Subject: Greeting robot for our rental fleet

We rent service machines to restaurants, hotels and trade fairs. Customers now ask for a wheeled robot that greets guests, shows the menu on a 32-inch portrait touch screen, waves and points with two arms, and leads people to a table. We would take 100 a year at up to 8,000 euros each.

It works among chairs. Aisles are 900 mm wide, and it must be able to turn round where 1,000 mm is free. It leads at 0.8 m/s, crosses 10 mm door sills, climbs 1:12 ramps and must never drive off a step. The picture has to start below 850 mm, so that seated guests can touch it. For our vans, keep it under 1,700 mm tall and 70 kg.

Rented machines get hard use. People lean on them, so a 60 N push at the top, from any side, must not tip it. Children pull the hands: 50 N at a fingertip must break nothing. The hands carry nothing. Drinks get spilt on it, and it is wiped down daily. Please work to ISO 13482, with finger gaps to ISO 13854.

One charge must last 8 hours. It has to use our existing docks, which steer it in by infrared beacon and recharge it within 9 hours. They have two sprung fingers, one 15 mm above the other, centred 164 mm above the floor. The fingers reach 60 mm out and give 29.2 V at 5 A.

Staff must be able to stop it with one press and then push it aside, even with a flat battery. One person should be able to change the battery with the robot standing. Our fitters should change an arm or a drive wheel on site within half an hour, with hand tools.

We assume you have what builders of such machines usually have, in house or nearby: casting, machining, moulding and forming of plastics, sheet metal, welding, printing, painting and electronics assembly.

## Design

The brief pulls two ways. A 32-inch portrait screen makes a tall body, and the aisles allow only a short base. I budget 55 kg, but adding up the pieces gives about 64 kg, so I size everything for 64 kg, or 628 N.

**Six wheels on an uneven floor**

Turning in 1,000 mm puts the drive axle near the middle of the base. With the axle 225 mm further back, the front corner would sweep a circle over 1.2 m across. With it 20 mm behind the middle, the corner of the front safety edge runs on a 426 mm radius, or 852 mm across.

A middle axle needs castors at both ends. Six wheels fixed to one plate would leave the drive wheels hanging at a sill. Springs would cure that, but a 1.5 m body would sway on them. I use a rocker on each side instead. It carries a drive wheel and a rear castor, and pivots 45 mm behind the axle. Going forward, the castor touches the floor 245 mm behind the axle, so the wheel takes 200/245, or 82 %, of the rocker's load on any floor. A 10 mm sill under the wheel tilts the rocker by 2.3 degrees. Rubber buffers allow 4.5 degrees tail up and 6.5 down.

Each rocker is 20 mm 6061 plate, laser cut and then milled for pivot, axle and castor. It turns in two sintered bushes in a pivot block under the 5 mm steel chassis plate. Steel suits that plate because M6 screws find five millimetres of sound thread in it, and its weight lies low.

The ramp asks for 628 N / 12 = 52 N, or 2.2 N m a wheel. I buy 170 mm hub motors rated at 4 N m, 12 peak. A geared motor beside each wheel would add a gearbox, a coupling and bearings. At 0.8 m/s the hubs turn at 90 rpm. Their spring brakes hold 2 × 3.5 N m / 0.085 m = 82 N without power.

**Seeing steps and shins**

Braking from 0.8 m/s at 1.3 m/s² takes 246 mm, and reaction adds about 60 mm. Two sensors in the skirt's front corners therefore look down at 20 degrees and see the floor 425 mm ahead of the castors. Two more look back, and one in each flank looks sideways, since a turn swings the front castors out past the skirt. A laser scanner in a slot round the base, ultrasonic sensors, two range sensors and a depth camera watch for people and tables.

Within 600 mm of anything the robot creeps at 0.15 m/s. Braking then takes 9 mm of the safety edges' 30 mm of travel, which leaves 0.14 s for reaction. The edges run on round the corners and along the flanks. On the spot the robot turns at no more than 20 degrees a second, so that its corners keep to 0.15 m/s as well. Half a turn then takes 9 s.

**Holding the screen up**

The shells could carry the display, but fitters need them off. A welded steel column does it: two 40 × 40 × 2 mm tubes on a 6 mm foot. A 60 N push at the top gives 77 N m at the foot. The tubes' section modulus together is about 7,000 mm³, so the stress is 11 MPa. The gap between the tubes leaves a way for the display's cables, and cross bars take the panel's 200 × 200 mm M6 pattern.

The picture runs from 738 to 1,436 mm above the floor. The 3 mm tempered glass sits on foam tape in a formed frame.

**Arms that guests pull**

Each arm reaches 505 mm from shoulder to fingertip. Even if its estimated 1.9 kg sat halfway out, it would ask for 4.7 N m. Ready-made hollow joint actuators would be neat, but four of them would take too much of 8,000 euros. At the shoulder I use a stepper with a 10:1 gearbox and a 2.5:1 spur pair. It is rated at 5 N m at the joint, 8 peak, and its 0.25 N m brake holds 6.2 N m. At the peak the fingertip pushes with 16 N, or up to 25 N where the arm's weight adds to it.

The gear sits on a hollow shaft in two 6804 bearings, and the arm's leads pass through the 12 mm bore. The housing's and motor's seats are bored in one set-up in each ear of the aluminium shoulder beam, so the mesh needs no setting.

An 8 mm aluminium spine carries the arm, not the shells. A 50 N sideways tug at the fingertip gives about 70 MPa at the screw holes by the shaft. The elbow is a bus servo, held on both sides by a fork so that its horn isn't bent alone. The forearm and hand ask for about 0.3 kg × 9.81 × 0.11 m = 0.3 N m, against 1.5 rated, and the servo is set to give way at 0.6.

The shoulder axis lies 103 mm behind the display's back, so that a rising arm leaves 25 mm for a finger. In the crook of the elbow the shell ends early, and a 1.2 mm lip of soft EPDM covers the rest.

**Skins for a hundred a year**

There are thirteen large or long covers. If an injection mould cost 30,000 euros for each, the first year's robots would carry 3,900 euros apiece, half the price. I vacuum form them in ABS, mostly from 3 mm sheet, then rout or drill and paint them. This asks for draft, round edges and open backs.

Formed shells scatter in size. Blocks are therefore screwed to the deck and the beam first, and the base top and chin are bonded to them in place. Arm shells and hands are too closed and too full of bosses for forming, so they are printed in PA12.

**Power, cables and service**

A 25.6 V, 36 Ah pack holds 922 Wh, which is 10.2 hours at 90 W. One of 30 Ah would be 1.3 kg lighter, but would reach 8.5 hours only if it were run flat. It stands under a rear hatch and lifts straight out. Power and data run up the column in clips, with plugs at both ends. The stop button on the back opens the drive contactor, and the brakes fall in. A button beside it frees the wheel brakes while held. With a flat battery, a latching lever on each hub does so.

Assembly goes upward: chassis and skirt, rockers from below, band and deck, column, base top, waist, shoulder beam, chin, arms, display, back shell, battery. Each rocker comes out complete with four M6 screws. An arm comes off its shaft flange with the torso shut, and its leads part at a plug on the spine.

**What holds and what is open**

- Aisle and turning: met with the arms hanging straight, 782 mm wide and 852 mm turning circle. A raised arm must be lowered before a tight turn.
- Height and picture: met, 1,500 mm and 738 mm.
- Mass: to be weighed on the first robot. I estimate about 64 kg, to which dampers on the rockers will add a little, against 70 allowed.
- Speed: met with a clear way, missed in a 900 mm aisle. Chairs there stand within 600 mm, so the robot creeps at 0.15 m/s. The slow-down must heed only what stands in its path, not beside it. A foot put out from a chair could then meet the safety edge at 0.8 m/s, where braking takes 246 mm against 30 mm of travel, so the creep stays until a safe speed past seated guests is tested.
- Ramp: met on motor ratings, at 0.4 m/s.
- Sill: to be tested. The rockers have the travel, but I estimate that the tyres need friction of about 0.53, which wet tile may not give a hard, smooth tread. The tyres are therefore soft and grooved, though they wear faster.
- Steps: met straight ahead on a dry floor, about 305 mm against 425. A greasy floor is to be tested, and so is turning on the spot beside an edge. There the front castors swing 337 mm out from the axle's middle, past the skirt's 306. The sensors in the flanks see the floor at 660 mm and stop the turn.
- Push: met as to tipping forward and sideways, not shown backward, missed as to how the body gives. Forward, 628 N × 0.21 m = 132 N m stands against 90; sideways, with the castors swung inward, it is about 131, and backward I estimate 120, but only for a steady push. A sudden one swings the body on to the buffers, and that momentum has to be reckoned with the damper. Pushed from the front, though, the body leans back on the rockers from about 27 N at the top until the buffers meet. That is the price of rockers without springs. Each rocker needs a damper, so that the body gives slowly and doesn't drop back on a foot; its place has to be found, and its force tried at sills.
- Tug at a hand: the spine holds, as 5052-H32 yields at about 190 MPa; elbow, wrist and the shoulder's end stops are to be tested. At the elbow 50 N × 0.222 m = 11 N m meets a servo of 4 peak, so a slip clutch or stops that spare its gears must be worked out first.
- Spills: foam seals lie under the hatch and round the waist; to be tested. The open vents in the back have boards behind them and need baffles, which aren't drawn yet. Daily wiping: paint and ABS are to be tried with your cleaners.
- Running time: to be tested. The sum gives 10.2 hours, so that 8 hours leave 22 % of a full pack for its ageing and for busy days.
- Dock: met with the robot switched off while it charges. The strips sit at the given height and pitch, and the rear safety edge stands 33 mm proud of them, within the fingers' 60. Charging then takes 36 Ah / 5 A = 7.2 hours and a little more at the end. Left running at 90 W, the robot would draw 3 of the 5 A, and charging would take longer than 9 hours. Either staff press the main switch, or I must work out a sleep mode well under 1 A; please say which suits you. Two receivers see the beacon; steering in is to be tested.
- Stop, pushing aside and battery change: met by layout, with one button, the brake releases, and a 7.8 kg pack behind six screws.
- Half-hour repairs: to be tested.
- ISO 13854: not shown. The gap at the display is drawn at just the 25 mm for a finger, and the shells' scatter must be added to it; the elbow relies on its soft lip. ISO 13482: to be assessed. Bare flanks would be the weak spot when the robot turns beside someone's legs, so the safety edges cover them too, but for some 100 mm at their middle. That lies beside the axle, where a turn moves the skirt along a leg and hardly against it.
- Price: not costed; parts and labour must be summed against 8,000 euros before release. Formed shells, bought hub motors, stepper shoulders and springless rockers serve it.

The model below has neither the dampers nor a safe speed between chairs yet, and it lacks the elbow's clutch or stops and the vents' baffles. I hold it back until all four are worked out.

design.py (build123d, millimetres) builds the pieces and their assembly, and ends with product, the parts list, where each made piece names the folder of its shop programs. Its other words: bodies: what moves as one, the first standing still; joins: how the copies of a body hold; joints: a tree, each at 0 in the pose drawn; stops: copies that meet at the end of a range; couples: gears, screws, belts and cables; rolls: how it runs on the floor; cables: drawn only; order: each copy with the way it comes from, and how far; show: about six seconds of the product at work; along: threaded on before the wire is fixed; yearly: how many are made in a year; spec: the ratings, loads, sizes and flows of such a product; drives: what moves each axis; tools: tool points with their payload. Part 1 of 5:

FILE: design.py
"""Greeting robot for restaurants: a 32-inch portrait display with two arms, on a differential-drive base."""

import functools
import math
from bisect import bisect
from itertools import accumulate

from build123d import *


UP = (Align.CENTER, Align.CENTER, Align.MIN)
DOWN = (Align.CENTER, Align.CENTER, Align.MAX)
SIDES = (1, -1)  # the robot's left (+x) and right
CLEAR = {3: 3.4, 4: 4.5, 5: 5.5, 6: 6.6, 8: 9}  # clearance holes
PITCH = {3: 0.5, 4: 0.7, 5: 0.8, 6: 1, 8: 1.25}
WALL = 3  # vacuum-formed shells
BOND = 0.1  # glue line
LEAD_IN = 0.5
EDGE_BREAK = 0.3  # on the cut edges of plates that a hand meets; not drawn

# Base shells; an inset counts inward from the base's widest outline
BASE_W, BASE_CORNER, BASE_CROWN = 620, 130, 2400
BASE_L, BASE_Y = 620, -20  # its middle lies ahead of the drive axle, under the centre of mass
SKIRT_Z, SKIRT_TOP, SKIRT_INSET, SKIRT_DRAFT, SKIRT_ROUND = 80, 146, 4, 6, 20
SKIRT_OPENING = 46
BAND_Z, BAND_TOP, BAND_DRAFT, BAND_ROUND = 142, 188, 5, 7
BAND_OPENING = 46
LINER_T, LINER_INSET, LINER_TOP, LINER_DRAFT, LINER_ROUND = 2, 9, 206.5, 5, 4
LINER_WALL, LINER_OPENING = 46, 54  # insets
LINER_NOSE_Y, LINER_SWEEP, LINER_CORNER = -212, 6, 40  # the wall draws back for the scanner's view
TOP_Z, TRIM_Z, TRIM_TOP, TRIM_T = 208, 228, 250, 2.5
TRIM_MID = (TRIM_Z + TRIM_TOP) / 2
TOP_INSET, TRIM_SLOPE, TRIM_BOND, KNEE_Z = 8, 21, 0.15, 254
KNEE_INSET = TOP_INSET + (KNEE_Z - TOP_Z) * math.tan(math.radians(TRIM_SLOPE))
TOP_ROWS = [  # height in front, rise to the sides, width, length, corner, crown, middle y
    *[(z, 0, BASE_W - 2 * i, BASE_L - 2 * i, BASE_CORNER - i, BASE_CROWN - i, BASE_Y) for z, i in ((TOP_Z, TOP_INSET), (KNEE_Z, KNEE_INSET))],
    (332, 98, 418, 360, 150, 900, -36),  # the collar's crease
    (354, 104, 316, 222, 86, 2000, -35),
    (470, 0, 220, 120, 50, 2000, -25),
]
TOP_BLENDS = {2: 7, 1: 4}  # how far the crease at a row is rounded off, each way
TOP_REAR_DIP = 0.4  # share of the rise that the rim gives up at the rear
WINDOW_IN, WINDOW_OUT, WINDOW_SLANT, WINDOW_SPLAY = 112, 208, 22, 15
LAMP_Z = 316
PANE_D, PANE_T, RANGE_NOSE = 16, 1, 6  # a polished pane lies flush in each window, and the range sensor's nose lies against it
WINDOW_TUBE, WINDOW_HOLE = (15, PANE_T + RANGE_NOSE), 16  # it holds the sensor square to the pane, looking up toward table tops
HATCH, HATCH_Y, HATCH_Z, HATCH_SLOPE, HATCH_T = (338, 226, 30), 174, 342, 43, 2.5  # on the rear slope, and measured along it
HATCHWAY = (314, 136, 20)  # the opening under it, seen from above
SCALLOP_R, SCALLOP_H, SCALLOP_DRAFT, SCALLOP_ROUND, SCALLOP_RIM = 7, 45, 10, 2, 4  # level seats for its screws, which drain downhill
GASKET_W, GASKET_T, HATCH_GAP, WAIST_SEAL_W, WAIST_SEAL_T = 8, 5, 3.5, 6, 3  # foam seals against spilt drinks

# Waist and torso; an inset counts inward from the torso's outside
SEAM_Y, SEAM = -40, 0.3
TRUNK_FRONT, TRUNK_BACK, TRUNK_DRAFT, TRUNK_ROUND = 116, 126, 3, 90
HIP_W, HIP_Z, CHEST_W, CHEST_Z, HIP_BLEND, CHEST_BLEND = 330, 505, 424, 700, 400, 300
TORSO_TOP, TORSO_CORNER, NAPE_Z, NAPE_R = 1260, 170, 1040, 600
WAIST_INSET, WAIST_Z, WAIST_TOP, WAIST_GAP = 4, 335, 662, 2
CHIN_Z, COLLAR_Z = 611, 644
PANEL_Z, PANEL_TOP, PANEL_W, PANEL_TOP_W, PANEL_CORNER, PANEL_LAP, PANEL_T = 378, 640, 198, 224, 85, 10, 2
NOTCH, TORSO_GAP = 32, 1.5  # where a shoulder shaft leaves the torso, and the gap to the display

# Display, about the middle of the glass's face: x across, y up, z toward the guest
GLASS_Y, DISPLAY_Z = -165, 1087
DISPLAY_W, DISPLAY_H, DISPLAY_CORNER, DISPLAY_SIDE, DISPLAY_END = 504, 826, 96, 6000, 1000
GLASS_INSET, GLASS_T, TAPE_T = 18, 3, 1
PICTURE_W, PICTURE_H, PICTURE_GAP = 393, 698, 2
FRAME_FACE, FRAME_DRAFT, FRAME_ROUND = 0, 4, 8
RECESS_DRAFT, RECESS_ROUND, RECESS_PLAY = 50, 6, 6.8  # a ramp round the glass
FRAME_BACK, COVER_BACK, COVER_DRAFT, COVER_ROUND = -34, -62, 20, 16
COVER_SLOT_W, COVER_SLOT_TOP = 244, 130
CAMERA_Y, DEPTH_Y, EYE = 374, -380, 11
DEPTH_EYES = (-42, 0, 33)  # the depth camera's two lenses, and its projector between them

# Arms, about the shoulder's middle: x down the arm, y outward, z forward
SHOULDER_X, SHOULDER_Z = 282, 941
SHOULDER_Y = 0  # so far behind the display that a rising arm leaves 25 for a finger (ISO 13854)
ARM_WALL = 2.5
ARM_ROWS = [  # along the arm, inner and outer edge, back, front, fullness
    (-63, -59, 65, -50, 50, 4), (20, -55, 70, -50, 50, 3.8), (50, -39, 77, -48, 48, 3.2), (99, -14, 86, -45, 45, 2.6),
    (125, -2, 91, -44, 44, 2.4), (167, 10, 99, -42, 42, 2.2), (212, 21, 106, -41, 41, 2.1), (250, 27, 109, -41, 41, 2), (282, 27, 109, -41, 41, 2),
]
HUB_R = 62
NECK_D, NECK_Y, NECK_L = 60, -68, 30  # the shell's collar toward the torso
RING_D, RING_ID, RING_T, RING_Z = 82, 56, 3, 44.5
ELBOW_X, ELBOW_Y, ELBOW_POSE = 283, 68, 40
CUFF, CUFF_TILT = 25, 20  # the cuff ends this far above the elbow, higher in front
# The cuff's front is soft rubber, bonded in a rebate; the hard shell ends 25 or more from the raised forearm (ISO 13854)
CUFF_X, CUFF_LAP, CUFF_T = 219, 10, 1.2
BALL_R, WRIST_R, FOREARM = 38, 37, 96
PALM_ROWS = [(0.3, -36, 36, -36, 36, 2), (12, -37, 37, -36, 36, 2.1), (26, -36, 37, -36, 32, 2.2), (58, -32, 36, -34, 22, 2.3)]
FINGER_ROWS = [(12, 14, 30, -16, 18, 2.4), (40, 14, 39, -30, 27, 2.6), (72, 11, 39, -37, 22, 2.6), (98, 8, 35, -39, 12, 2.5), (126, 5, 29, -40, 4, 2.4)]
HAND_HOLLOW = (3, 94)  # from behind the pilot's root to where the blade goes on solid
THUMB_ROWS = [(10, -29, -17, -6, 16, 2), (34, -38, -19, -4, 26, 2.2), (60, -36, -17, -3, 23, 2.2), (90, -32, -15, -2, 18, 2)]
GRIP_ROWS = [(6, -20, 16, -14, 60, 2.6), (40, -20, 16, -20, 60, 2.6), (80, -19, 14, -24, 60, 2.6)]


def grid(x, y):
    return [(a * x, b * y) for a in SIDES for b in SIDES]


def both(*spots):
    """Each spot on the left and on the right."""
    return [(side * x, y) for x, y in spots for side in SIDES]


def around(spots, offsets):
    return [(x + u, y + v) for x, y in spots for u, v in offsets]


def on_circle(r, *angles):
    return [(r * math.cos(math.radians(a)), r * math.sin(math.radians(a))) for a in angles]


def tan(angle):
    return math.tan(math.radians(angle))


def crown(size, across, inset):
    """How far from the middle the base's outline lies, at that distance along one of its sides."""
    return size / 2 - BASE_CROWN + math.sqrt((BASE_CROWN - inset) ** 2 - across**2)


def end_y(way, x, inset):
    """Where the base's outline lies at its front (way = -1) or its rear."""
    return BASE_Y + way * crown(BASE_L, x, inset)


# Castors: the front pair under the chassis, the rear pair under the rockers' tails
CASTOR_X, CASTOR_D, CASTOR_W = 220, 65, 35
CASTOR_Y, TAIL_Y, ROCKER_X = -255, 225, 183.5
CASTOR_H, CASTOR_TRAIL, CASTOR_PLATE_D, STEM_D, STEM_L, STEM_HOLE = 83, 20, 38, 10, 25, 10.5
FRONT_CASTORS, REAR_CASTORS = both((CASTOR_X, CASTOR_Y)), both((ROCKER_X, TAIL_Y))

# Drive wheels and rockers
# A rocker shares the load on its pivot between drive wheel and rear castor, on any floor: the tyres carry 395 N, or 63 % of the robot
WHEEL_X, WHEEL_D, WHEEL_W, AXLE_D, AXLE_FLAT, AXLE_L = 225, 170, 45, 16, 7, 42
AXLE_Z, PIVOT_Y, PIVOT_Z = WHEEL_D / 2, 45, 45
TAIL_UP, TAIL_DOWN = 4.5, -6.5  # degrees: enough for a 15 mm sill, and for both ends of a 1:12 ramp
ROCKER_T, ROCKER_ROUND, ROCKER_NOSE_Z, ROCKER_KEEL_Z = 20, 5, 46, 28
ROCKER_NECK, ROCKER_THROAT = [(140, 66), (172, 95)], [(160, 42), (196, CASTOR_H)]  # upper and lower edge where it rises round the castor's swing: y, height
TAIL_T, TAIL_END, AXLE_BOSS_Z = 12, TAIL_Y + 18, AXLE_Z + AXLE_FLAT - 1
CLAMP, CLAMP_HOLES, CLAMP_TAP_L = (ROCKER_T, 44, 12), [(0, way * 15) for way in SIDES], 15
BUFFER, BUFFER_STUD, BUFFER_PLATE_T, NOSE_BUFFER_Y, TAIL_BUFFER_Y = (25, 21, 10), (6, 18), 2, -45, 120
BUFFERS = [(side * ROCKER_X, y) for side in SIDES for y in (NOSE_BUFFER_Y, TAIL_BUFFER_Y)]
LEVER_Z, LEVER_T, LEVER_L, LEVER_SWING = WHEEL_W / 2 + 1, 4, 52, 50  # a brake's hand release, reached under the skirt's flank

# A rocker's pivot, about the rocker's middle: z outward, x up
PIVOT_D, PIVOT_SEAT, PIVOT_JOURNAL, PIVOT_HEAD, PIVOT_TAP_L = 16, 16.04, 15.97, (22, 3), 18  # s6 in the rocker, f7 in the bushes
BUSH_D, BUSH_L, BUSH_FLANGE, PIVOT_PLAY, PIVOT_WASHER = 22, 16, (28, 3), 0.2, (24, 8.4, 2)
PIVOT_BLOCK, PIVOT_HOLES, PIVOT_DOWELS = (55, 60, 40), grid(10, 21), [(0, way * 21) for way in SIDES]  # the holes as seen from above
DOWEL_D, DOWEL_L, DOWEL_DEPTH, DOWEL_SEAT, DOWEL_HOLE = 5, 12, 8, 4.97, 5.05
PIVOT_MID = -ROCKER_T / 2 - PIVOT_PLAY - BUSH_FLANGE[1] - PIVOT_BLOCK[2] / 2  # the block's middle
PIVOT_END = 2 * PIVOT_MID + ROCKER_T / 2
PIVOT_BLOCKS = both((ROCKER_X + PIVOT_MID, PIVOT_Y))

# Chassis and deck
CHASSIS_T, CHASSIS_INSET, DECK_T, DECK_INSET = 5, 28, 3, 16
FLOOR_Z, DECK_Z = CASTOR_H + CHASSIS_T, TOP_Z + DECK_T  # their top faces
COLUMN_POSTS = both((105, -132), (105, -32))
CORNER_POSTS = both((185, -165), (180, PIVOT_Y), (220, 170))
BAND_POSTS = both((crown(BASE_W, 0, 37), BASE_Y), *[(130, end_y(way, 130, 37)) for way in SIDES])
DECK_POST, BAND_POST = (20, TOP_Z - FLOOR_Z, 8), (12, BAND_TOP - WALL - FLOOR_Z, 5)  # diameter, length, thread
TOP_BLOCK, TOP_BLOCK_IN, TOP_BLOCK_TURN = (40, 12), 76, 3.2  # width and height; its screw's inset; its turn along the side's arc
TOP_SCREWS = [(side * (BASE_W / 2 - BASE_CROWN + x), BASE_Y + y) for side in SIDES for x, y in on_circle(BASE_CROWN - TOP_BLOCK_IN, TOP_BLOCK_TURN, -TOP_BLOCK_TURN)]
ACCESS_D = 16  # in the chassis, for the screwdriver
HATCH_POSTS, HATCH_TOP_POSTS = both((135, 204)), both((135, 148))
PEG_D, PEG_L, PEG_HOLE, TOP_PEG_X = 5, 2.5, 5.3, 20  # pegs clock the bonded blocks on their plates
TOP_BLOCKS = [Location((x, y, DECK_Z), math.degrees(math.atan2(y - BASE_Y, x + math.copysign(BASE_CROWN - BASE_W / 2, x)))) for x, y in TOP_SCREWS]
BATTERY, BATTERY_Y, BATTERY_HANDLE = (250, 120, 172), 170, (120, 16, 30)  # it stands under the hatch, and is lifted out through it
BATTERY_SOCKETS = {"power": (-100, -30), "charge": (-70, -30), "data": (20, -30)}
BATTERY_TRAY, BATTERY_SCREWS = (300, 132, 3), around([(0, BATTERY_Y)], grid(140, 40))
PAD, PAD_SQUEEZE, PAD_X = (40, 28, 4), 1.2, 70
STRAP_W, STRAP_T, STRAP_FOOT, STRAP_Y, BATTERY_PLAY = 30, 2, 24, 172, 1.5
STRAP_SCREWS = both((BATTERY[0] / 2 + 17, STRAP_Y))
CHASSIS_WINDOWS, CHASSIS_WINDOW = both((118, -222)), (80, 100, 15)
TAIL_GAP, TAIL_GAP_Y, FORK_GAP_D = ROCKER_T + 6, 142, 72  # where a rocker's tail and its castor's fork rise through chassis and skirt
DRIVER, DRIVER_AT, DRIVER_HOLES = (130, 90, 32), (0, -88), grid(75, 30)
CONTACTOR, CONTACTOR_AT, CONTACTOR_HOLES = (44, 36, 50), (-42, 86), both((28, 0))
FUSES, FUSES_AT, FUSES_HOLES = (60, 36, 30), (-122, 86), both((36, 0))
SCANNER_Y, SCANNER_Z, SCANNER_D, SCANNER_H, SCANNER_HOLES = -255, 165, 70, 41, grid(20, 20)
STAND_W, STAND_L, STAND_HOLES, FOOT_T = 90, 70, grid(62, 22), 2
GROMMETS, GROMMET_D = both((142, -62), (183, 90), (183, 125), (215, -120)), 20
BASE_BOARD, BASE_BOARD_AT, BASE_BOARD_PROPS = (170, 100), (80, 50), [(0, way * 31) for way in SIDES]  # two more posts, behind the middle sockets
CONVERTER, CONVERTER_AT = (110, 70), (-80, 26)
BOARD_T, BOARD_EDGE, STANDOFF_D, STANDOFF_L, CLINCH_D = 1.6, 5, 4.2, 10, 5.4

# Rear of the band
REAR_Z, SWITCH_X, JACK_X, BEACON_X, SONAR_X = 164, 108, -108, 76, 160
DOCK, CONTACT, CONTACT_PITCH, CONTACT_STUDS = (120, 32, 3), (100, 10, 2), 15, both((20, 0))
SONAR_D, LAMP_D, SWITCH_D, RANGE_D, STOP_D, JACK_D, BEACON_D, DROP_D = 18, 12, 19, 12, 22, 12, 12, 12  # barrels

# Sensors in the skirt
# The safety edges stand 36 proud of the band and give 30. Within 600 of anything the robot creeps at 150 mm/s, and stops in 25 from first touch
SONAR_Z, BUMPER_Z, BUMPER_H, BUMPER_T, BUMPER_NOSE_R, BUMPER_WALL, BUMPER_FOOT, BUMPER_LEAD_X = 130, 105, 25, 45, 9, 2, 10, 60
BUMPER_END = 50  # from the middle of each flank to where the end cap begins; a turn moves the skirt there along itself
# The front drop sensors see the floor 425 beyond their castors and outside their tracks; a stop from full speed takes 305, and 375 on a greasy floor (friction 0.2)
DROP_Z, DROP_INSET, DROP_TILT, DROP_SPLAY, DROP_EYE, REAR_DROP_X, FLANK_DROP_Y = 135, 16, 20, 15, 14, 100, -120
DROP_BRACKET_W, DROP_FOOT, DROP_RIM, DROP_HOLES = 28, 19, 11, [(-12, way * 8) for way in SIDES]
DROP_RUN = (DROP_Z - FLOOR_Z - STRAP_T / 2) * tan(DROP_TILT) + STRAP_T / 2 / math.cos(math.radians(DROP_TILT))  # from the bracket's bend out to the sensor
CORNER_Y = crown(BASE_L, crown(BASE_W, BASE_L / 2 - BASE_CORNER, BASE_CORNER), BASE_CORNER)  # the middle of a corner's arc
CORNER_X = crown(BASE_W, CORNER_Y, BASE_CORNER)
CORNER_DROP, = around([(CORNER_X, BASE_Y - CORNER_Y)], on_circle(BASE_CORNER - DROP_INSET, DROP_SPLAY - 90))
DROP_SPOTS = [  # x points outward
    Location((side * x, y), way * (90 - side * DROP_SPLAY)) for way, (x, y) in ((-1, CORNER_DROP), (1, (REAR_DROP_X, end_y(1, REAR_DROP_X, DROP_INSET)))) for side in SIDES
]
DROP_SPOTS += [Location((side * crown(BASE_W, FLANK_DROP_Y - BASE_Y, DROP_INSET), FLANK_DROP_Y), 90 - side * 90) for side in SIDES]  # in the flanks, ahead of the wheels
DROP_FEET = [spot * Pos(-DROP_RUN, 0, FLOOR_Z) for spot in DROP_SPOTS]

# Column
COLUMN_X, COLUMN_Y, TUBE, TUBE_WALL, COLUMN_TOP = 60, -108, 40, 2, 1205
FOOT, FOOT_Y = (240, 136, 6), -82
BAR_H, BAR_T, TIE_L, TIE_HOLE_X, MOUNT_L = 30, 5, 150, 26, 230
WAIST_TIES, BEAM_TIES = (480, 605), (715, 1015)
TIE_Y = COLUMN_Y + TUBE / 2 + BAR_T  # the ties' rear face
VESA = grid(100, 100)  # VESA 200 x 200, M6

# Shoulder beam and what the torso holds
BEAM_W, BEAM_T, BEAM_Z, BEAM_TOP, BEAM_EAR, BEAM_EAR_Z, BEAM_EAR_TOP = 330, 4, 695, 1035, 122, 847, 997
BEAM_Y, BACK_Y = TIE_Y + BEAM_T, SEAM_Y + TRUNK_BACK
SHELL_POST = (12, BACK_Y - WALL - BEAM_Y, 5)
BEAM_SCREWS, BACK_POSTS = (both(*[(x, z) for z in BEAM_TIES]) for x in (TIE_HOLE_X, 100))
TORSO_SCREWS, TORSO_BLOCK, TORSO_PEG_X = both((148, 765), (148, 1015)), (16, 28), -14
SEAM_TABS, WAIST_TAB_Z, SEAM_TAB = (820, SHOULDER_Z, 1060), 400, (30, 40, 3)
COMPUTER, COMPUTER_AT = (125, 95), (-74, 788)
ARM_BOARD, ARM_BOARD_AT = (130, 100), (74, 788)
FAN, FAN_AT, FAN_HOLES = (80, 25), (0, 885), grid(35.75, 35.75)
SPEAKER, SPEAKERS, SPEAKER_HOLES = (66, 33), both((58, 785)), grid(26.5, 26.5)
STOP_AT, RELEASE_AT, VENT, VENT_PITCH, INTAKE_Z = (0, 985), (60, 985), 4, 8, 680
BOSS_SINK, BOSS_PLAY = 0.8, 0.2  # bonded bosses stand in routed pockets and holes
WAIST_BOSS_Y = SEAM_Y - TRUNK_FRONT + WAIST_INSET + WALL + BOND + PANEL_T  # the panel's inner face
WAIST_BOSS = (16, COLUMN_Y + TUBE / 2 - WAIST_BOSS_Y + BOSS_SINK - BOND)
WAIST_BOSSES = both(*[(TIE_HOLE_X, z) for z in WAIST_TIES])

# Inside the display
LCD, LCD_HOLES = (411, 716), grid(185, 330)
LCD_HOLE_D = 5  # wide for M4, to take up the scatter of the panel's far corners
LEDGE_Z, TRAY_Z, TRAY_T, TRAY_INSET = -GLASS_T - TAPE_T - WALL, -30, 2, 10
BOSSES, BOSS_D, BOSS_PILOT = both((214, -230), (214, 0), (214, 230)), 14, (8, 2.5)
TAIL_SLOT, TAIL_AT, TOUCH_AT = (40, 6), (-110, -367), (-110, -290)  # the touch film's flat tail, and its socket on the panel
MIC_Y, MIC_Z, MIC_SPREAD, MIC_PORT, MIC_BOOT = 392, -18, 1.8, 6, (10, 12)  # three microphones listen through the frame's top, so many degrees apart on its arc
CAMERA_BAR, DEPTH_BAR, MIC_BAR = (50, 18), (100, 24), (96, 14)
CAMERA_HOLES, DEPTH_HOLES, MIC_HOLES = both((20, CAMERA_Y)), both((42, DEPTH_Y)), both((42, MIC_Y))

# Shoulder drive, about its axis at the beam's outer face: z outward, x up
BEARING_ID, BEARING_OD, BEARING_W = 20, 32, 7  # 6804
HOUSING_D, HOUSING_FLANGE, HOUSING_FLANGE_T, HOUSING_PILOT, HOUSING_FACE, HOUSING_END, HOUSING_BORE = 40, 58, 8, 36, -1, -56, 28
HOUSING_PCR, HOUSING_SCREWS, STOP_SCREWS, SHOULDER_MID = 24, (0,), (112, 180, -112), 45
SHAFT_END, SHAFT_D, SHAFT_BORE, SHAFT_FLANGE, SHAFT_FLANGE_T, SHAFT_FACE, SHAFT_PILOT = -61, 26, 12, 46, 6, 96, (18, 2.5)  # the bore passes the leads' plugs
FLANGE_HOLES = on_circle(17, 45, 135, 225, 315)
GROOVE_D, GROOVE_W = 19, 1.3  # DIN 471 20 x 1.2
SHIM = (28, BEARING_ID + 0.1, 1)  # DIN 988, chosen from 0.5 to 1.5 to take up the end play
GROOVE_Z = HOUSING_END - SHIM[2]
KEY, KEY_H, KEY_L, KEY_DEPTH, KEYWAY_TOP = 6, 4, 18, 2.5, 11.7  # DIN 6885-3 A
MODULE, GEAR_TEETH, PINION_TEETH, BACKLASH = 1.5, 50, 20, 0.08
GEAR_Z, GEAR_HUB, GEAR_W, PINION_HUB, PINION_W = 3, (34, 9), 12, (20, 9), 13
GEAR_END, CENTRES = GEAR_Z + GEAR_HUB[1] + GEAR_W, MODULE * (GEAR_TEETH + PINION_TEETH) / 2
MOTOR_PILOT, MOTOR_SHAFT, MOTOR_HOLES = 22, 8, on_circle(14, 45, 135, 225, 315)
MOTOR_STACK = (38, 40, 28, 16)  # lengths of gearbox, motor, brake and encoder
PILOT_PLAY = 0.03  # both pilots' seats are bored in one set-up, which holds the gears' centres within 0.05
PIN_D, PIN_HOLE, STOP_PLATE, HOME_SCREW_X = 8, 7.97, (64, 37, 8), 37

# Inside the arms
SPINE_T, SPINE_W, SPINE_HEAD, SPINE_BENDS, SPINE_BEND_R = 8, 40, 24, (44, 170), 12
SPINE_Y = BEAM_W / 2 + SHAFT_FACE - SHOULDER_X  # its inner face at the shoulder
FORK, FORK_T, HORN_HOLES = 38, 3, on_circle(7, 45, 135, 225, 315)
FORK_Y = ELBOW_Y - FORK / 2 - FORK_T - SPINE_T  # the spine's inner face at the fork
SPINE_SLOPE = math.degrees(math.atan2(FORK_Y - SPINE_Y, SPINE_BENDS[1] - SPINE_BENDS[0]))
BLOCK, BLOCK_HOLE_Z, BLOCK_TAP_L, UPPER_BLOCK_X, LOWER_BLOCK_X = (16, FORK, 30), 8, 11, 108, 208
SPINE_END = LOWER_BLOCK_X + BLOCK[0] / 2
HUB_SCREW, ARM_BOSS_D, ARM_SCREW_L = (-14, 12), 13, 40
SERVO, SERVO_NOSE, SERVO_SCREWS = (47, 34, 28), 13, (13, 27)
FOREARM_SCREWS, FOREARM_SCREW_L, TANG = (46, 83), 25, (22, 44, 12)
RING_BOARD_D, RING_BOARD_ID, RING_BOARD_Z, RING_SCREWS, RING_LEAD = 79, 59, 39.5, on_circle(34.5, 90, 270), (34.5, 0)
ARM_PLUG, ARM_PLUG_X = (20, 10, 24), 30  # where an arm's leads part, so that it comes off with the torso shut
INSERT_D, INSERT_L = {4: 5, 5: 6}, {4: 6, 5: 8}


def socket_rows(pitch, y, rear, front):
    """Where a board's sockets stand, in a row along each long edge."""
    return {name: ((k - (len(row) - 1) / 2) * pitch, way * y) for row, way in ((rear, 1), (front, -1)) for k, name in enumerate(row)}


BASE_SOCKETS = socket_rows(
    13, 42,
    ["power", "charge", "coil", "right rear sonar", "right rear drop", "right beacon", "battery", "stop", "computer", "left beacon", "left rear sonar", "left rear drop"],
    ["right drop", "right sonar", "right range", "middle sonar", "lamp", "scanner", "bumper", "driver", "left range", "left sonar", "left drop"],
)
ARM_SOCKETS = socket_rows(13, 42, ["left home", "left ring", "left motor", "left servo", "right servo", "right ring", "right motor", "right home"], [])
ARM_SOCKETS |= socket_rows(17, 42, [], ["left encoder", "left brake", "computer", "right encoder", "right brake", "power"])


def board_holes(size, at=(0, 0)):
    return around([at], grid(size[0] / 2 - BOARD_EDGE, size[1] / 2 - BOARD_EDGE))


CHASSIS_TAPPED = {
    6: around(PIVOT_BLOCKS, PIVOT_HOLES) + BUFFERS,
    5: BATTERY_SCREWS,
    4: around([DRIVER_AT], DRIVER_HOLES) + around([(0, SCANNER_Y)], STAND_HOLES),
    3: [tuple((foot * Pos(x, y)).position)[:2] for foot in DROP_FEET for x, y in DROP_HOLES],
}
DECK_NUTS = around([CONTACTOR_AT], CONTACTOR_HOLES) + around([FUSES_AT], FUSES_HOLES) + STRAP_SCREWS
DECK_STANDOFFS = board_holes(BASE_BOARD, BASE_BOARD_AT) + around([BASE_BOARD_AT], BASE_BOARD_PROPS) + board_holes(CONVERTER, CONVERTER_AT)
BEAM_STANDOFFS = board_holes(ARM_BOARD, ARM_BOARD_AT) + board_holes(COMPUTER, COMPUTER_AT)


# ---- Outlines and bodies that several pieces share


def at_z(z):
    return Plane.XY.offset(z)


@functools.cache
def crowned(w, l, corner, side, end, inset=0):
    """A rectangle whose sides and ends are arcs, with round corners."""
    with BuildSketch() as outline:
        Rectangle(w + 100, l + 100)
        for way in SIDES:
            with Locations(Location((way * (w / 2 - side), 0), 90)):
                Circle(side - inset, mode=Mode.INTERSECT)
            with Locations((0, way * (l / 2 - end))):
                Circle(end - inset, mode=Mode.INTERSECT)
        fillet(outline.vertices(), corner - inset)
    return outline.sketch


def plan(inset):
    return Pos(0, BASE_Y) * crowned(BASE_W, BASE_L, BASE_CORNER, BASE_CROWN, BASE_CROWN, inset)


def face_outline(inset):
    return crowned(DISPLAY_W, DISPLAY_H, DISPLAY_CORNER, DISPLAY_SIDE, DISPLAY_END, inset)


def tub(outline, rim, top, draft, corner, inset=0, past=0):
    """A drafted body from its rim to its top, which has a round edge. With inset: the room inside it; past: it runs on beyond the rim."""
    way = math.copysign(1, top - rim)
    start = Plane((0, 0, rim - way * past), x_dir=(way, 0, 0), z_dir=(0, 0, way))
    with BuildPart() as form:
        extrude(start * outline(inset / math.cos(math.radians(draft)) - past * tan(draft)), amount=abs(top - rim) + past - inset, taper=draft)
        if corner > inset:
            fillet(form.faces().sort_by(Axis.Z)[-1 if way > 0 else 0].edges(), corner - inset)
    return form.part


def skirt_form(inset=0, past=0):
    return tub(lambda i: plan(SKIRT_INSET + i), SKIRT_TOP, SKIRT_Z, SKIRT_DRAFT, SKIRT_ROUND, inset, past)


def band_form(inset=0, past=0):
    return tub(plan, BAND_Z, BAND_TOP, BAND_DRAFT, BAND_ROUND, inset, past)


WINDOW_FACE = TRIM_T + TRIM_BOND
TRIM_INSET = TOP_INSET + (TRIM_Z - TOP_Z) * tan(TRIM_SLOPE) - WINDOW_FACE / math.cos(math.radians(TRIM_SLOPE))


def trim_form(inset=0, past=0):
    return tub(lambda i: plan(TRIM_INSET + i), TRIM_Z, TRIM_TOP + inset + past, TRIM_SLOPE, 0, inset, past)


def island(inset):
    """The liner's raised middle, which ends in a flat wedge behind the scanner."""
    nose, reach = LINER_NOSE_Y + inset, BASE_W / 2
    with BuildSketch() as outline:
        add(plan(LINER_WALL + inset))
        Polygon((0, nose), (reach, nose + reach * tan(LINER_SWEEP)), (reach, reach), (-reach, reach), (-reach, nose + reach * tan(LINER_SWEEP)), align=None, mode=Mode.INTERSECT)
        fillet(outline.vertices().sort_by(Axis.Y)[:3], LINER_CORNER - inset)
    return outline.sketch


def liner_form(inset=0, past=0):
    """All that lies under the liner's top face, or with inset under its lower face."""
    floor = BAND_TOP + LINER_T - inset
    with BuildPart() as form:
        extrude(at_z(floor) * plan(LINER_INSET - past), amount=-LINER_T - past)
        add(tub(island, BAND_TOP + LINER_T, LINER_TOP, LINER_DRAFT, LINER_ROUND, inset, LINER_T))
        if inset:
            fillet([e for e in form.edges().filter_by_position(Axis.Z, floor - 0.01, floor + 0.01) if island(-4).faces()[0].is_inside((e @ 0.5) - Vector(0, 0, floor))], inset)
    return form.part


def top_ring(z, rise, w, l, corner, crown, y, count=128):
    """Points round one row of the base top, which rises from the front to the sides like a saddle."""
    wire = crowned(w, l, corner, crown, crown).wire()
    start = wire.param_at_point((0, l / 2, 0))
    way = -math.copysign(1, wire.tangent_at(start).X)
    flat = [wire.position_at((start + way * k / count) % 1) for k in range(count)]
    return [Vector(p.X, y + p.Y, z + rise * (1 - (1 if p.Y < 0 else TOP_REAR_DIP) * (1 - (2 * p.X / w) ** 2))) for p in flat]


@functools.cache
def top_form(inset=0, past=0):
    """The base top as one body, lofted through its rows; with inset: the room inside."""
    rings = [top_ring(*row) for row in TOP_ROWS]
    for i, reach in TOP_BLENDS.items():
        low, high = ([p + (q - p).normalized() * reach for p, q in zip(rings[i], rings[j])] for j in (i - 1, i + 1))
        rings[i:i + 1] = [low, [(a + p * 2 + b) / 4 for a, p, b in zip(low, rings[i], high)], high]

    def moved(i, k):
        p, along = rings[i][k], rings[i][(k + 1) % len(rings[i])] - rings[i][k - 1]
        slopes = [rings[j + 1][k] - rings[j][k] for j in (max(i - 1, 0), min(i, len(rings) - 2))]
        below, above = (along.cross(s).normalized() for s in slopes)
        q = p - (below + above) * (inset / (1 + below.dot(above)))
        level = {0: p.Z - past, len(rings) - 1: p.Z - inset}.get(i)
        return q if level is None else q + slopes[0] * ((level - q.Z) / slopes[0].Z)

    wires = [Wire([Edge.make_spline([moved(i, k) for k in range(len(ring))], periodic=True, parameters=list(range(len(ring) + 1)))]) for i, ring in enumerate(rings)]
    return Solid.make_loft(wires, ruled=True)


def trunk_outline(inset):
    """Waist and torso seen from the front."""
    foot = WAIST_Z - 150
    half = [(HIP_W / 2, foot), (HIP_W / 2, HIP_Z), (CHEST_W / 2, CHEST_Z), (CHEST_W / 2, TORSO_TOP)]
    with BuildSketch() as outline:
        Polygon(*half, *[(-x, z) for x, z in reversed(half)], align=None)
        for z, r in ((foot, 120), (HIP_Z, HIP_BLEND), (CHEST_Z, CHEST_BLEND), (TORSO_TOP, TORSO_CORNER)):
            fillet(outline.vertices().filter_by_position(Axis.Y, z - 0.1, z + 0.1), r)
        if inset:
            offset(amount=-inset)
    return outline.sketch


def trunk_plane(way, out=0):
    """The seam between front (way = -1) and back (1), or a plane so far out from it; its y is the height."""
    return Plane((0, SEAM_Y + way * out, 0), x_dir=(-way, 0, 0), z_dir=(0, way, 0))


@functools.cache
def trunk_form(way, inset=0, past=0):
    """The front or back half of waist and torso as one body."""
    depth = (TRUNK_BACK if way > 0 else TRUNK_FRONT) - inset
    with BuildPart() as form:
        extrude(trunk_plane(way, SEAM / 2 - past) * trunk_outline(inset - past * tan(TRUNK_DRAFT)), amount=depth + past - SEAM / 2, taper=TRUNK_DRAFT)
        if way > 0:  # the back leans in toward the top
            with BuildSketch(Plane.YZ):
                with Locations((SEAM_Y, NAPE_Z)):
                    Rectangle(2 * TRUNK_BACK + 20, TORSO_TOP - NAPE_Z + 10, align=(Align.CENTER, Align.MIN))
                with Locations((SEAM_Y + TRUNK_BACK - NAPE_R, NAPE_Z)):
                    Circle(NAPE_R - inset, mode=Mode.SUBTRACT)
            extrude(amount=CHEST_W, both=True, mode=Mode.SUBTRACT)
        rim = [e for e in form.edges() if min(way * (v.Y - SEAM_Y) for v in e.vertices()) > depth / 2 and abs((e @ 0.5).Z - NAPE_Z) + abs((e @ 0.5).X) > 1]
        fillet(rim, TRUNK_ROUND - inset)
    return form.part


def panel_outline(lap=0):
    with BuildSketch() as outline:
        Polygon((-PANEL_W / 2, PANEL_Z), (PANEL_W / 2, PANEL_Z), (PANEL_TOP_W / 2, PANEL_TOP), (-PANEL_TOP_W / 2, PANEL_TOP), align=None)
        fillet(outline.vertices().group_by(Axis.Y)[0], PANEL_CORNER)
        fillet(outline.vertices().group_by(Axis.Y)[-1], 12)
        if lap:
            offset(amount=lap)
    return outline.sketch


CHIN_R = ((CHEST_W / 2 - 14) ** 2 + (COLLAR_Z - CHIN_Z) ** 2) / (2 * (COLLAR_Z - CHIN_Z))


def chin_edge():
    """What is trimmed off under the chin, seen from the front."""
    reach = CHEST_W / 2 + 20
    with BuildSketch() as scrap:
        Rectangle(2 * reach, COLLAR_Z + 30, align=(Align.CENTER, Align.MIN))
        with Locations(Location((0, CHIN_Z + CHIN_R), 90)):
            Circle(CHIN_R, mode=Mode.SUBTRACT)
    return scrap.sketch


def frame_form(inset=0, past=0):
    """The display frame as one body, with the recess for the glass."""
    floor, face = -GLASS_T - TAPE_T - inset, FRAME_FACE - inset
    with BuildPart() as form:
        add(tub(face_outline, FRAME_BACK, FRAME_FACE, FRAME_DRAFT, FRAME_ROUND, inset, past))
        add(tub(lambda i: face_outline(GLASS_INSET - RECESS_PLAY - inset * tan(45 - RECESS_DRAFT / 2) + i), face + 1, floor, RECESS_DRAFT, inset and inset + 0.01), mode=Mode.SUBTRACT)
        fillet(form.faces().filter_by(Plane.XY).sort_by(Axis.Z)[-1].inner_wires()[0].edges(), RECESS_ROUND - inset)
    return form.part


def cover_form(inset=0, past=0):
    return tub(face_outline, FRAME_BACK - SEAM, COVER_BACK, COVER_DRAFT, COVER_ROUND, inset, past)


def oval(x, y0, y1, z0, z1, n):
    """A full oval across X; n: 2 an ellipse, 4 nearly square."""
    y, z, edges = (y0 + y1) / 2, (z0 + z1) / 2, []
    for high in (z1 - z, z0 - z):
        turns = [k * math.pi / 400 for k in range(401)]
        fine = [Vector(x, y + (y1 - y) * math.copysign(abs(math.cos(t)) ** (2 / n), math.cos(t)), z + high * (math.sin(t) ** (2 / n) if 0 < k < 400 else 0)) for k, t in enumerate(turns)]
        run = [0, *accumulate((b - a).length for a, b in zip(fine, fine[1:]))]
        spots = [(bisect(run, s := run[-1] * k / 12) - 1, s) for k in range(1, 12)]
        points = [fine[0], *(fine[i] + (fine[i + 1] - fine[i]) * ((s - run[i]) / (run[i + 1] - run[i])) for i, s in spots), fine[-1]]
        ways = [Vector(0, 0, way * high).normalized() * (run[-1] / 12) for way in (1, -1)]
        edges.append(Edge.make_spline(points, ways, parameters=list(range(13)), scale=False))
    return Wire(edges)


def rounded(row, depth, barrel):
    """Rows that close an end over depth, as a dome or as a barrel about Z."""
    x, y0, y1, z0, z1, n = row
    y, z, out = (y0 + y1) / 2, (z0 + z1) / 2, []
    for f in (0.12, 0.2, 0.3, 0.4, 0.5, 0.6, 0.7, 0.8, 0.87, 0.93, 0.97, 0.99, 1):
        tall = (1 - (1 - f * f) ** 2) ** 0.25 if barrel else f
        out.append((x + depth * (1 - math.sqrt(1 - f * f)), y + (y0 - y) * f, y + (y1 - y) * f, z + (z0 - z) * tall, z + (z1 - z) * tall, 2 + (n - 2) * f**2))
    return out


def even(rows):
    """Rows at even steps, on curves that pass through the given ones and never overshoot them."""
    steps = [math.hypot(b[0] - a[0], max(abs(v - u) for u, v in zip(a[1:5], b[1:5]))) for a, b in zip(rows, rows[1:])]
    rates = [[(v - u) / h for u, v in zip(a, b)] for a, b, h in zip(rows, rows[1:], steps)]
    slopes = [rates[0], *([2 * p * q / (p + q) if p * q > 0 else 0 for p, q in zip(a, b)] for a, b in zip(rates, rates[1:])), rates[-1]]
    out, count = [], min(max(round(sum(steps) / 12), 20), 40)
    for i in range(count):
        s, k = i * sum(steps) / (count - 1), 0
        while k < len(steps) - 1 and s > steps[k]:
            s, k = s - steps[k], k + 1
        t, h = s / steps[k], steps[k]
        out.append([(1 + 2 * t) * (1 - t) ** 2 * a + t * (1 - t) ** 2 * h * p + t * t * (3 - 2 * t) * b + t * t * (t - 1) * h * q for a, b, p, q in zip(rows[k], rows[k + 1], slopes[k], slopes[k + 1])])
    return out


def body(rows, wall=0, start=0, end=0, barrel=False):
    """A smooth solid along X through rows; start and end close it over that depth. With wall: the room inside."""
    if wall:
        def slope(k, i):
            a, b = rows[max(k - 1, 0)], rows[min(k + 1, len(rows) - 1)]
            return (b[i] - a[i]) / (b[0] - a[0])

        rows = [(r[0], *(r[i] + wall * math.hypot(1, slope(k, i)) * (1 if i % 2 else -1) for i in range(1, 5)), r[5]) for k, r in enumerate(rows)]
    if start:
        rows = rounded((rows[0][0] + wall, *rows[0][1:]), start - wall, barrel) + rows[1:]
    if end:
        rows = rows[:-1] + rounded((rows[-1][0] - wall, *rows[-1][1:]), wall - end, False)[::-1]
    return Solid.make_loft([oval(*r) for r in even(rows)])


@functools.cache
def arm_form(wall=0):
    return body(ARM_ROWS, wall, start=HUB_R, barrel=True)


def cuff_plane():
    return Plane((ELBOW_X - CUFF, 0, 0), z_dir=(1, 0, tan(CUFF_TILT)))


def forearm_form(wall=0):
    with BuildPart() as form:
        with BuildSketch(Plane.XZ):
            with BuildLine():
                ball = CenterArc((0, 0), BALL_R - wall, 90, 90)
                Polyline(ball @ 1, (FOREARM, 0), (FOREARM, WRIST_R - wall), ball @ 0)
            make_face()
        revolve(axis=Axis.X)
    return form.part


def seat(point, axis=(0, 0, 1), x=None):
    """A place whose z points along axis."""
    return Plane(point, x_dir=x, z_dir=axis).location


def circles(d, spots):
    """Round holes in the open sketch."""
    with Locations(*spots):
        Circle(d / 2, mode=Mode.SUBTRACT)


def bore(d, depth, *places):
    """Holes in the open part, down from each place."""
    with Locations(*places):
        Cylinder(d / 2, depth, align=DOWN, mode=Mode.SUBTRACT)


def tapped(d, depth, *places):
    bore(d, depth, *places)
    bore(round(d - PITCH[d] + 0.01, 1), depth + 3 * PITCH[d], *places)


def insert_hole(d, *places):
    bore(INSERT_D[d], INSERT_L[d] + 3, *places)


def through(d, *places):
    """Holes through a shell, at places on its outside."""
    with Locations(*places):
        Cylinder(d / 2, 4 * WALL, mode=Mode.SUBTRACT)


def turned(*profile):
    """The open part's body: a profile of (radius, z) revolved about Z."""
    with BuildSketch(Plane.XZ) as half:
        Polygon(*profile, align=None)
    revolve(half.sketch, axis=Axis.Z)


def band_seat(x, z=REAR_Z):
    """A place on the rear of the band, square to it."""
    y = end_y(1, x, (z - BAND_Z) * tan(BAND_DRAFT))
    out = Vector(x, y - end_y(1, 0, BASE_CROWN), 0).normalized()
    return seat((x, y, z), out + Vector(0, 0, tan(BAND_DRAFT)), (-out.Y, out.X, 0))


def skirt_seat(x, z):
    """A place on the front of the skirt, square to it."""
    y = end_y(-1, x, SKIRT_INSET + (SKIRT_TOP - z) * tan(SKIRT_DRAFT))
    out = Vector(x, y - end_y(-1, 0, BASE_CROWN), 0).normalized()
    return seat((x, y, z), out - Vector(0, 0, tan(SKIRT_DRAFT)), (-out.Y, out.X, 0))


def slope_seat(z):
    """A place on the middle line of the base top's front slope."""
    (z0, y0), (z1, y1) = [(row[0], row[6] - row[3] / 2) for row in TOP_ROWS[1:3]]
    return seat((0, y0 + (y1 - y0) * (z - z0) / (z1 - z0), z), (0, z0 - z1, y1 - y0), (1, 0, 0))


def range_seat(side, out=0):
    """A place on the base top behind the middle of a window, square to it, or so far out from it."""
    x, z = side * (WINDOW_IN + WINDOW_OUT) / 2, TRIM_MID - WINDOW_FACE * math.sin(math.radians(TRIM_SLOPE))
    y = end_y(-1, x, TOP_INSET + (z - TOP_Z) * tan(TRIM_SLOPE))
    way = Vector(x, y - end_y(-1, 0, BASE_CROWN), 0).normalized()
    return seat((x, y, z), way + Vector(0, 0, tan(TRIM_SLOPE)), (-way.Y, way.X, 0)) * Pos(0, 0, out)


def back_seat(x, z, y=BACK_Y):
    return seat((x, y, z), (0, 1, 0), (-1, 0, 0))


CONTACT_SEATS = [band_seat(0) * Pos(0, way * CONTACT_PITCH / 2, 0) for way in SIDES]
STUD_SEATS = [place * Pos(x, y, 0) for place in CONTACT_SEATS for x, y in CONTACT_STUDS]
DISPLAY = Pos(0, GLASS_Y, DISPLAY_Z) * Rot(90, 0, 0)

# ---- Base shells


def tail_gaps():
    with BuildSketch() as gaps:
        with Locations(*REAR_CASTORS):
            Circle(FORK_GAP_D / 2)
            RectangleRounded(TAIL_GAP, TAIL_Y - TAIL_GAP_Y, 4, align=(Align.CENTER, Align.MAX))
    return gaps.sketch


def skirt_opening():
    with BuildSketch() as opening:
        add(plan(SKIRT_OPENING))
        add(tail_gaps())
        with Locations(*FRONT_CASTORS):
            Circle(CASTOR_PLATE_D / 2 + 2)
        with Locations((0, SCANNER_Y)):
            RectangleRounded(STAND_W + 2 * STRAP_FOOT + 14, STAND_L + 10, 6)
    return opening.sketch


FRONT_SONARS = [skirt_seat(x, SONAR_Z) for x in (SONAR_X, -SONAR_X, 0)]
BASE_ENDS = [Location((0, BASE_Y, BUMPER_Z), turn) for turn in (0, 180)]  # front and rear, about the base's middle
TO_REAR = BASE_ENDS[1] * BASE_ENDS[0].inverse()
BUMPER_LEADS = [end * skirt_seat(BUMPER_LEAD_X, BUMPER_Z) for end in (Location(), TO_REAR)]
DROP_SEAT = seat((DROP_RUN, 0, DROP_Z - FLOOR_Z), (1, 0, -tan(DROP_TILT)), (0, 1, 0))  # on its bracket
DROP_GAP = DROP_INSET - SKIRT_INSET - WALL
DROP_EYE_Z = DROP_Z - DROP_GAP * tan(DROP_TILT)
DROP_EYES = [spot * seat((DROP_INSET - SKIRT_INSET - (SKIRT_TOP - DROP_EYE_Z) * tan(SKIRT_DRAFT), 0, DROP_EYE_Z), (1, 0, -tan(SKIRT_DRAFT))) for spot in DROP_SPOTS[:2] + DROP_SPOTS[4:]]
DROP_EYES += [TO_REAR * skirt_seat(side * (REAR_DROP_X + DROP_GAP * tan(DROP_SPLAY)), DROP_EYE_Z) for side in SIDES]
SKIRT_HOLES = [*[(SONAR_D + 0.2, place) for place in FRONT_SONARS], *[(DROP_EYE, place) for place in DROP_EYES], *[(9, place) for place in BUMPER_LEADS]]


def make_skirt():
    with BuildPart() as skirt:
        add(skirt_form())
        add(skirt_form(WALL, 1), mode=Mode.SUBTRACT)
        extrude(at_z(SKIRT_Z) * skirt_opening(), amount=2 * WALL, both=True, mode=Mode.SUBTRACT)
        through(CLEAR[5], *[(x, y, SKIRT_Z) for x, y in BAND_POSTS])
        for d, place in SKIRT_HOLES:
            through(d, place)
    return skirt.part


def band_opening():
    with BuildSketch() as opening:
        add(plan(BAND_OPENING))
        with Locations((0, SCANNER_Y)):
            Circle(SCANNER_D / 2 + 3)
    return opening.sketch


REAR_SONARS, BEACONS = ([band_seat(side * x) for side in SIDES] for x in (SONAR_X, BEACON_X))
BAND_HOLES = [
    (SWITCH_D + 0.2, band_seat(SWITCH_X)), (JACK_D + 0.2, band_seat(JACK_X)), *[(SONAR_D + 0.2, place) for place in REAR_SONARS],
    *[(BEACON_D + 0.2, place) for place in BEACONS], *[(CLEAR[3], place) for place in STUD_SEATS],
]


def make_band():
    with BuildPart() as band:
        add(band_form())
        add(band_form(WALL, 1), mode=Mode.SUBTRACT)
        extrude(at_z(BAND_TOP) * band_opening(), amount=2 * WALL, both=True, mode=Mode.SUBTRACT)
        through(CLEAR[5], *[(x, y, BAND_TOP) for x, y in BAND_POSTS])
        for d, place in BAND_HOLES:
            through(d, place)
    return band.part


def make_slot_liner():
    with BuildPart() as liner:
        add(liner_form())
        add(liner_form(LINER_T, 3), mode=Mode.SUBTRACT)
        extrude(at_z(LINER_TOP) * island(LINER_OPENING - LINER_WALL), amount=2 * LINER_T, both=True, mode=Mode.SUBTRACT)
        through(SCANNER_D + 4, (0, SCANNER_Y, BAND_TOP))
        through(CLEAR[5], *[(x, y, BAND_TOP) for x, y in BAND_POSTS])
    return liner.part


def waist_opening(gap=WAIST_GAP):
    """The waist's outline at the hips, with a gap."""
    half, front, back = HIP_W / 2 - WAIST_INSET + gap, TRUNK_FRONT - WAIST_INSET + gap, TRUNK_BACK - WAIST_INSET + gap
    corners = [(half - front * tan(TRUNK_DRAFT), SEAM_Y - front), (half, SEAM_Y), (half - back * tan(TRUNK_DRAFT), SEAM_Y + back)]
    with BuildSketch() as opening:
        Polygon(*corners, *[(-x, y) for x, y in reversed(corners)], align=None)
        fillet(opening.vertices(), TRUNK_ROUND - WAIST_INSET + gap)
    return opening.sketch


TOP_HOLES = [(LAMP_D + 0.2, slope_seat(LAMP_Z)), *[(WINDOW_HOLE, range_seat(side)) for side in SIDES]]


def hatchway(outset=0):
    with BuildSketch() as outline:
        with Locations((0, HATCH_Y)):
            RectangleRounded(HATCHWAY[0] + 2 * outset, HATCHWAY[1] + 2 * outset, HATCHWAY[2] + outset)
    return outline.sketch


def make_base_top():
    with BuildPart() as top:
        add(top_form())
        add(top_form(WALL, 1), mode=Mode.SUBTRACT)
        extrude(at_z(WAIST_Z) * waist_opening(), amount=200, mode=Mode.SUBTRACT)
        extrude(at_z(KNEE_Z) * hatchway(), amount=200, mode=Mode.SUBTRACT)
        for d, place in TOP_HOLES:
            through(d, place)
    return top.part

HATCH_SEAT = Pos(0, HATCH_Y, HATCH_Z) * Rot(-HATCH_SLOPE, 0, 0)
HATCH_FEET = [Pos(x, y, DECK_Z + length) for points, (_, length, _) in ((HATCH_POSTS, BAND_POST), (HATCH_TOP_POSTS, SHELL_POST)) for x, y in points]


def scallop_outline(inset):
    r = SCALLOP_R + SCALLOP_H * tan(SCALLOP_DRAFT) - inset
    with BuildSketch() as outline:
        with Locations((0, SCALLOP_H / 2)):
            SlotCenterToCenter(SCALLOP_H, 2 * r, rotation=90)
    return outline.sketch


def hatch_form(inset=0, past=0):
    """All that lies under the hatch's outer face, or with inset under its inner face."""
    scallop = tub(scallop_outline, HATCH_T + SCALLOP_H, HATCH_T, SCALLOP_DRAFT, SCALLOP_ROUND, -inset)
    with BuildPart() as form:
        add(top_form(inset - HATCH_GAP - HATCH_T, past))
        with Locations(*HATCH_FEET):
            add(scallop, mode=Mode.SUBTRACT)
        fillet(form.edges(Select.NEW), SCALLOP_RIM - inset)
    return HATCH_SEAT.inverse() * form.part


def make_hatch():
    """Covers the battery; its four posts set how far the gasket is squeezed."""
    with BuildPart() as hatch:
        add(hatch_form())
        add(hatch_form(HATCH_T, 1), mode=Mode.SUBTRACT)
        with BuildSketch():
            RectangleRounded(*HATCH)
        extrude(amount=50, both=True, mode=Mode.INTERSECT)
        through(CLEAR[5], *[HATCH_SEAT.inverse() * foot for foot in HATCH_FEET])
    return hatch.part


def foam_strip(outer, inner, over, under):
    """A strip between two outlines that follows the base top, from one inset to the other."""
    with BuildPart() as foam:
        add(top_form(over))
        add(top_form(under, 1), mode=Mode.SUBTRACT)
        extrude(at_z(TRIM_TOP) * (outer - inner), amount=220, mode=Mode.INTERSECT)
    return foam.part


def make_hatch_gasket():
    """At its free thickness."""
    return foam_strip(hatchway(GASKET_W + 0.5), hatchway(0.5), BOND - HATCH_GAP, GASKET_T - HATCH_GAP)


def make_waist_seal():
    """On the edge of the base top's opening, at its free thickness."""
    return foam_strip(waist_opening(WAIST_GAP - BOND), waist_opening(WAIST_GAP - WAIST_SEAL_T), 0, WAIST_SEAL_W)


def trim_zone(x0, x1, slant0, slant1):
    """The stretch of the trim's front from x0 to x1, seen from above; its ends are slanted."""
    ends = [[(x + way * 25 * tan(slant), way * 25 + end_y(-1, x, TRIM_INSET + 4)) for way in SIDES] for x, slant in ((x0, slant0), (x1, slant1))]
    with BuildSketch() as zone:
        Polygon(*ends[0], *reversed(ends[1]), align=None)
    return zone.sketch


def trim_piece(zone, mode):
    with BuildPart() as trim:
        add(trim_form())
        add(trim_form(TRIM_T, 1), mode=Mode.SUBTRACT)
        extrude(zone, amount=2 * TRIM_TOP, dir=(0, 0, 1), mode=mode)
    return trim.part


def trim_gap():
    return trim_zone(-WINDOW_OUT - SEAM, WINDOW_OUT + SEAM, WINDOW_SPLAY, -WINDOW_SPLAY)


STRIP_FACE = Plane((0, end_y(-1, WINDOW_IN, TRIM_INSET + (TRIM_MID - TRIM_Z) * tan(TRIM_SLOPE)), TRIM_MID), x_dir=(1, 0, 0), z_dir=(0, -1, tan(TRIM_SLOPE)))


def strip_room(half, mode):
    """Cuts the open part along the slanted seams between strip and windows, square to the face, so that neither ends in a feather edge."""
    height = 2 * (TRIM_TOP - TRIM_Z)
    with BuildSketch(STRIP_FACE) as room:
        Trapezoid(2 * half + height * tan(WINDOW_SLANT), height, 90 - WINDOW_SLANT)
    extrude(room.sketch, amount=4 * TRIM_T, both=True, mode=mode)


def make_trim_band():
    return trim_piece(trim_gap(), Mode.SUBTRACT)


def make_trim_strip():
    with BuildPart() as middle:
        add(trim_piece(trim_gap(), Mode.INTERSECT))
        strip_room(WINDOW_IN - SEAM, Mode.INTERSECT)
    return middle.part


def make_left_window():
    (d, length), face = WINDOW_TUBE, range_seat(1, WINDOW_FACE)
    with BuildPart() as window:
        add(trim_piece(trim_zone(0, WINDOW_OUT, 0, -WINDOW_SPLAY), Mode.INTERSECT))
        strip_room(WINDOW_IN, Mode.SUBTRACT)
        with Locations(face * Pos(0, 0, -length)):  # the sensor's tube and the pane's rebate
            Cylinder(d / 2, length - TRIM_T + 0.5, align=UP)
        bore(RANGE_D + 0.2, length, face)
        bore(PANE_D + 2 * BOND, PANE_T + BOND + 1, face * Pos(0, 0, 1))
    return window.part


def make_range_pane():
    """Polished cast acrylic that passes infrared."""
    with BuildPart() as pane:
        Cylinder(PANE_D / 2, PANE_T, align=UP)
    return pane.part


def mirrored(piece, plane):
    with BuildPart() as other:
        add(mirror(piece, plane, mode=Mode.PRIVATE))
    return other.part


def make_right_window():
    return mirrored(make_left_window(), Plane.YZ)


def make_top_block():
    """Screwed to the deck first, then bonded inside the base top's rim; x points outward from its screw."""
    lean, (width, height) = tan(TRIM_SLOPE), TOP_BLOCK
    reach = TOP_BLOCK_IN - TOP_INSET - DECK_T * lean - (WALL + BOND) * math.hypot(1, lean)
    radius = BASE_CROWN - TOP_BLOCK_IN + reach
    with BuildPart() as block:
        with BuildSketch():
            Polygon((-9, -9), (9, -9), (reach - 14, -width / 2), (reach + 1, -width / 2), (reach + 1, width / 2), (reach - 14, width / 2), (9, 9), (-9, 9), align=None)
        extrude(amount=height)
        with Locations(Location((reach - radius, 0, 0), (0, 0, 180))):
            Cone(radius, radius - height * lean, height, align=UP, mode=Mode.INTERSECT)
        insert_hole(5, Rot(180, 0, 0))
        with Locations((TOP_PEG_X, 0, 0)):
            Cone(PEG_D / 2 - 0.2, PEG_D / 2, PEG_L, align=DOWN)
    return block.part


def make_dock_pad():
    with BuildPart() as pad:
        with BuildSketch(at_z(-1)):
            RectangleRounded(*DOCK[:2], 6)
        extrude(amount=DOCK[2] + 1)
        with Locations(Location((0, 0, -BASE_CROWN), (90, 0, 0))):
            Cylinder(BASE_CROWN, DOCK[0], rotation=(0, 0, 180), mode=Mode.SUBTRACT)
        through(CLEAR[3], *around([(0, way * CONTACT_PITCH / 2) for way in SIDES], CONTACT_STUDS))
    return pad.part


def make_charging_contact():
    with BuildPart() as contact:
        with BuildSketch():
            SlotOverall(*CONTACT[:2])
            circles(3, CONTACT_STUDS)
        extrude(amount=CONTACT[2])
    return contact.part


# ---- Chassis


def battery_pocket():
    with BuildSketch() as pocket:
        with Locations((0, BATTERY_Y)):
            RectangleRounded(BATTERY[0] + BATTERY_PLAY, BATTERY[1] + BATTERY_PLAY, 3)
    return pocket.sketch


def make_chassis_plate():
    """Rockers, wheel driver and scanner come out downward, through its openings."""
    with BuildPart() as plate:
        with BuildSketch():
            add(plan(CHASSIS_INSET))
            with Locations(*both((WHEEL_X + LEVER_T / 2, 0))):
                RectangleRounded(WHEEL_W + LEVER_T + 12, WHEEL_D + 18, 8, mode=Mode.SUBTRACT)
            with Locations(*both((ROCKER_X, 0))):
                RectangleRounded(ROCKER_T + 8, CLAMP[1] + 22, 4, mode=Mode.SUBTRACT)
                SlotOverall(ROCKER_T + 104, 30, mode=Mode.SUBTRACT)  # for the axle's end and the motor's lead
            add(tail_gaps(), mode=Mode.SUBTRACT)
            with Locations(*REAR_CASTORS):
                Rectangle(FORK_GAP_D, FORK_GAP_D, align=(Align.CENTER, Align.MIN), mode=Mode.SUBTRACT)
            add(battery_pocket(), mode=Mode.SUBTRACT)
            with Locations(DRIVER_AT):
                RectangleRounded(DRIVER[0] + 4, DRIVER[1] + 4, 4, mode=Mode.SUBTRACT)
            with Locations(*CHASSIS_WINDOWS):  # to lighten the nose and let air in
                RectangleRounded(*CHASSIS_WINDOW, mode=Mode.SUBTRACT)
            with Locations((0, SCANNER_Y + 2)):
                RectangleRounded(STAND_W + 4.5 * STRAP_T, STAND_L + 8, 2, mode=Mode.SUBTRACT)
            circles(CLEAR[8], COLUMN_POSTS + CORNER_POSTS)
            circles(DOWEL_HOLE, around(PIVOT_BLOCKS, PIVOT_DOWELS))
            circles(STEM_HOLE, FRONT_CASTORS)
            circles(CLEAR[5], BAND_POSTS)
            circles(ACCESS_D, TOP_SCREWS)
            for d, spots in CHASSIS_TAPPED.items():
                circles(d, spots)
        extrude(amount=CHASSIS_T)
    return plate.part


def make_battery_tray():
    with BuildPart() as tray:
        with BuildSketch():
            RectangleRounded(*BATTERY_TRAY[:2], 12)
            circles(CLEAR[5], around(BATTERY_SCREWS, [(0, -BATTERY_Y)]))
        extrude(amount=BATTERY_TRAY[2])
    return tray.part
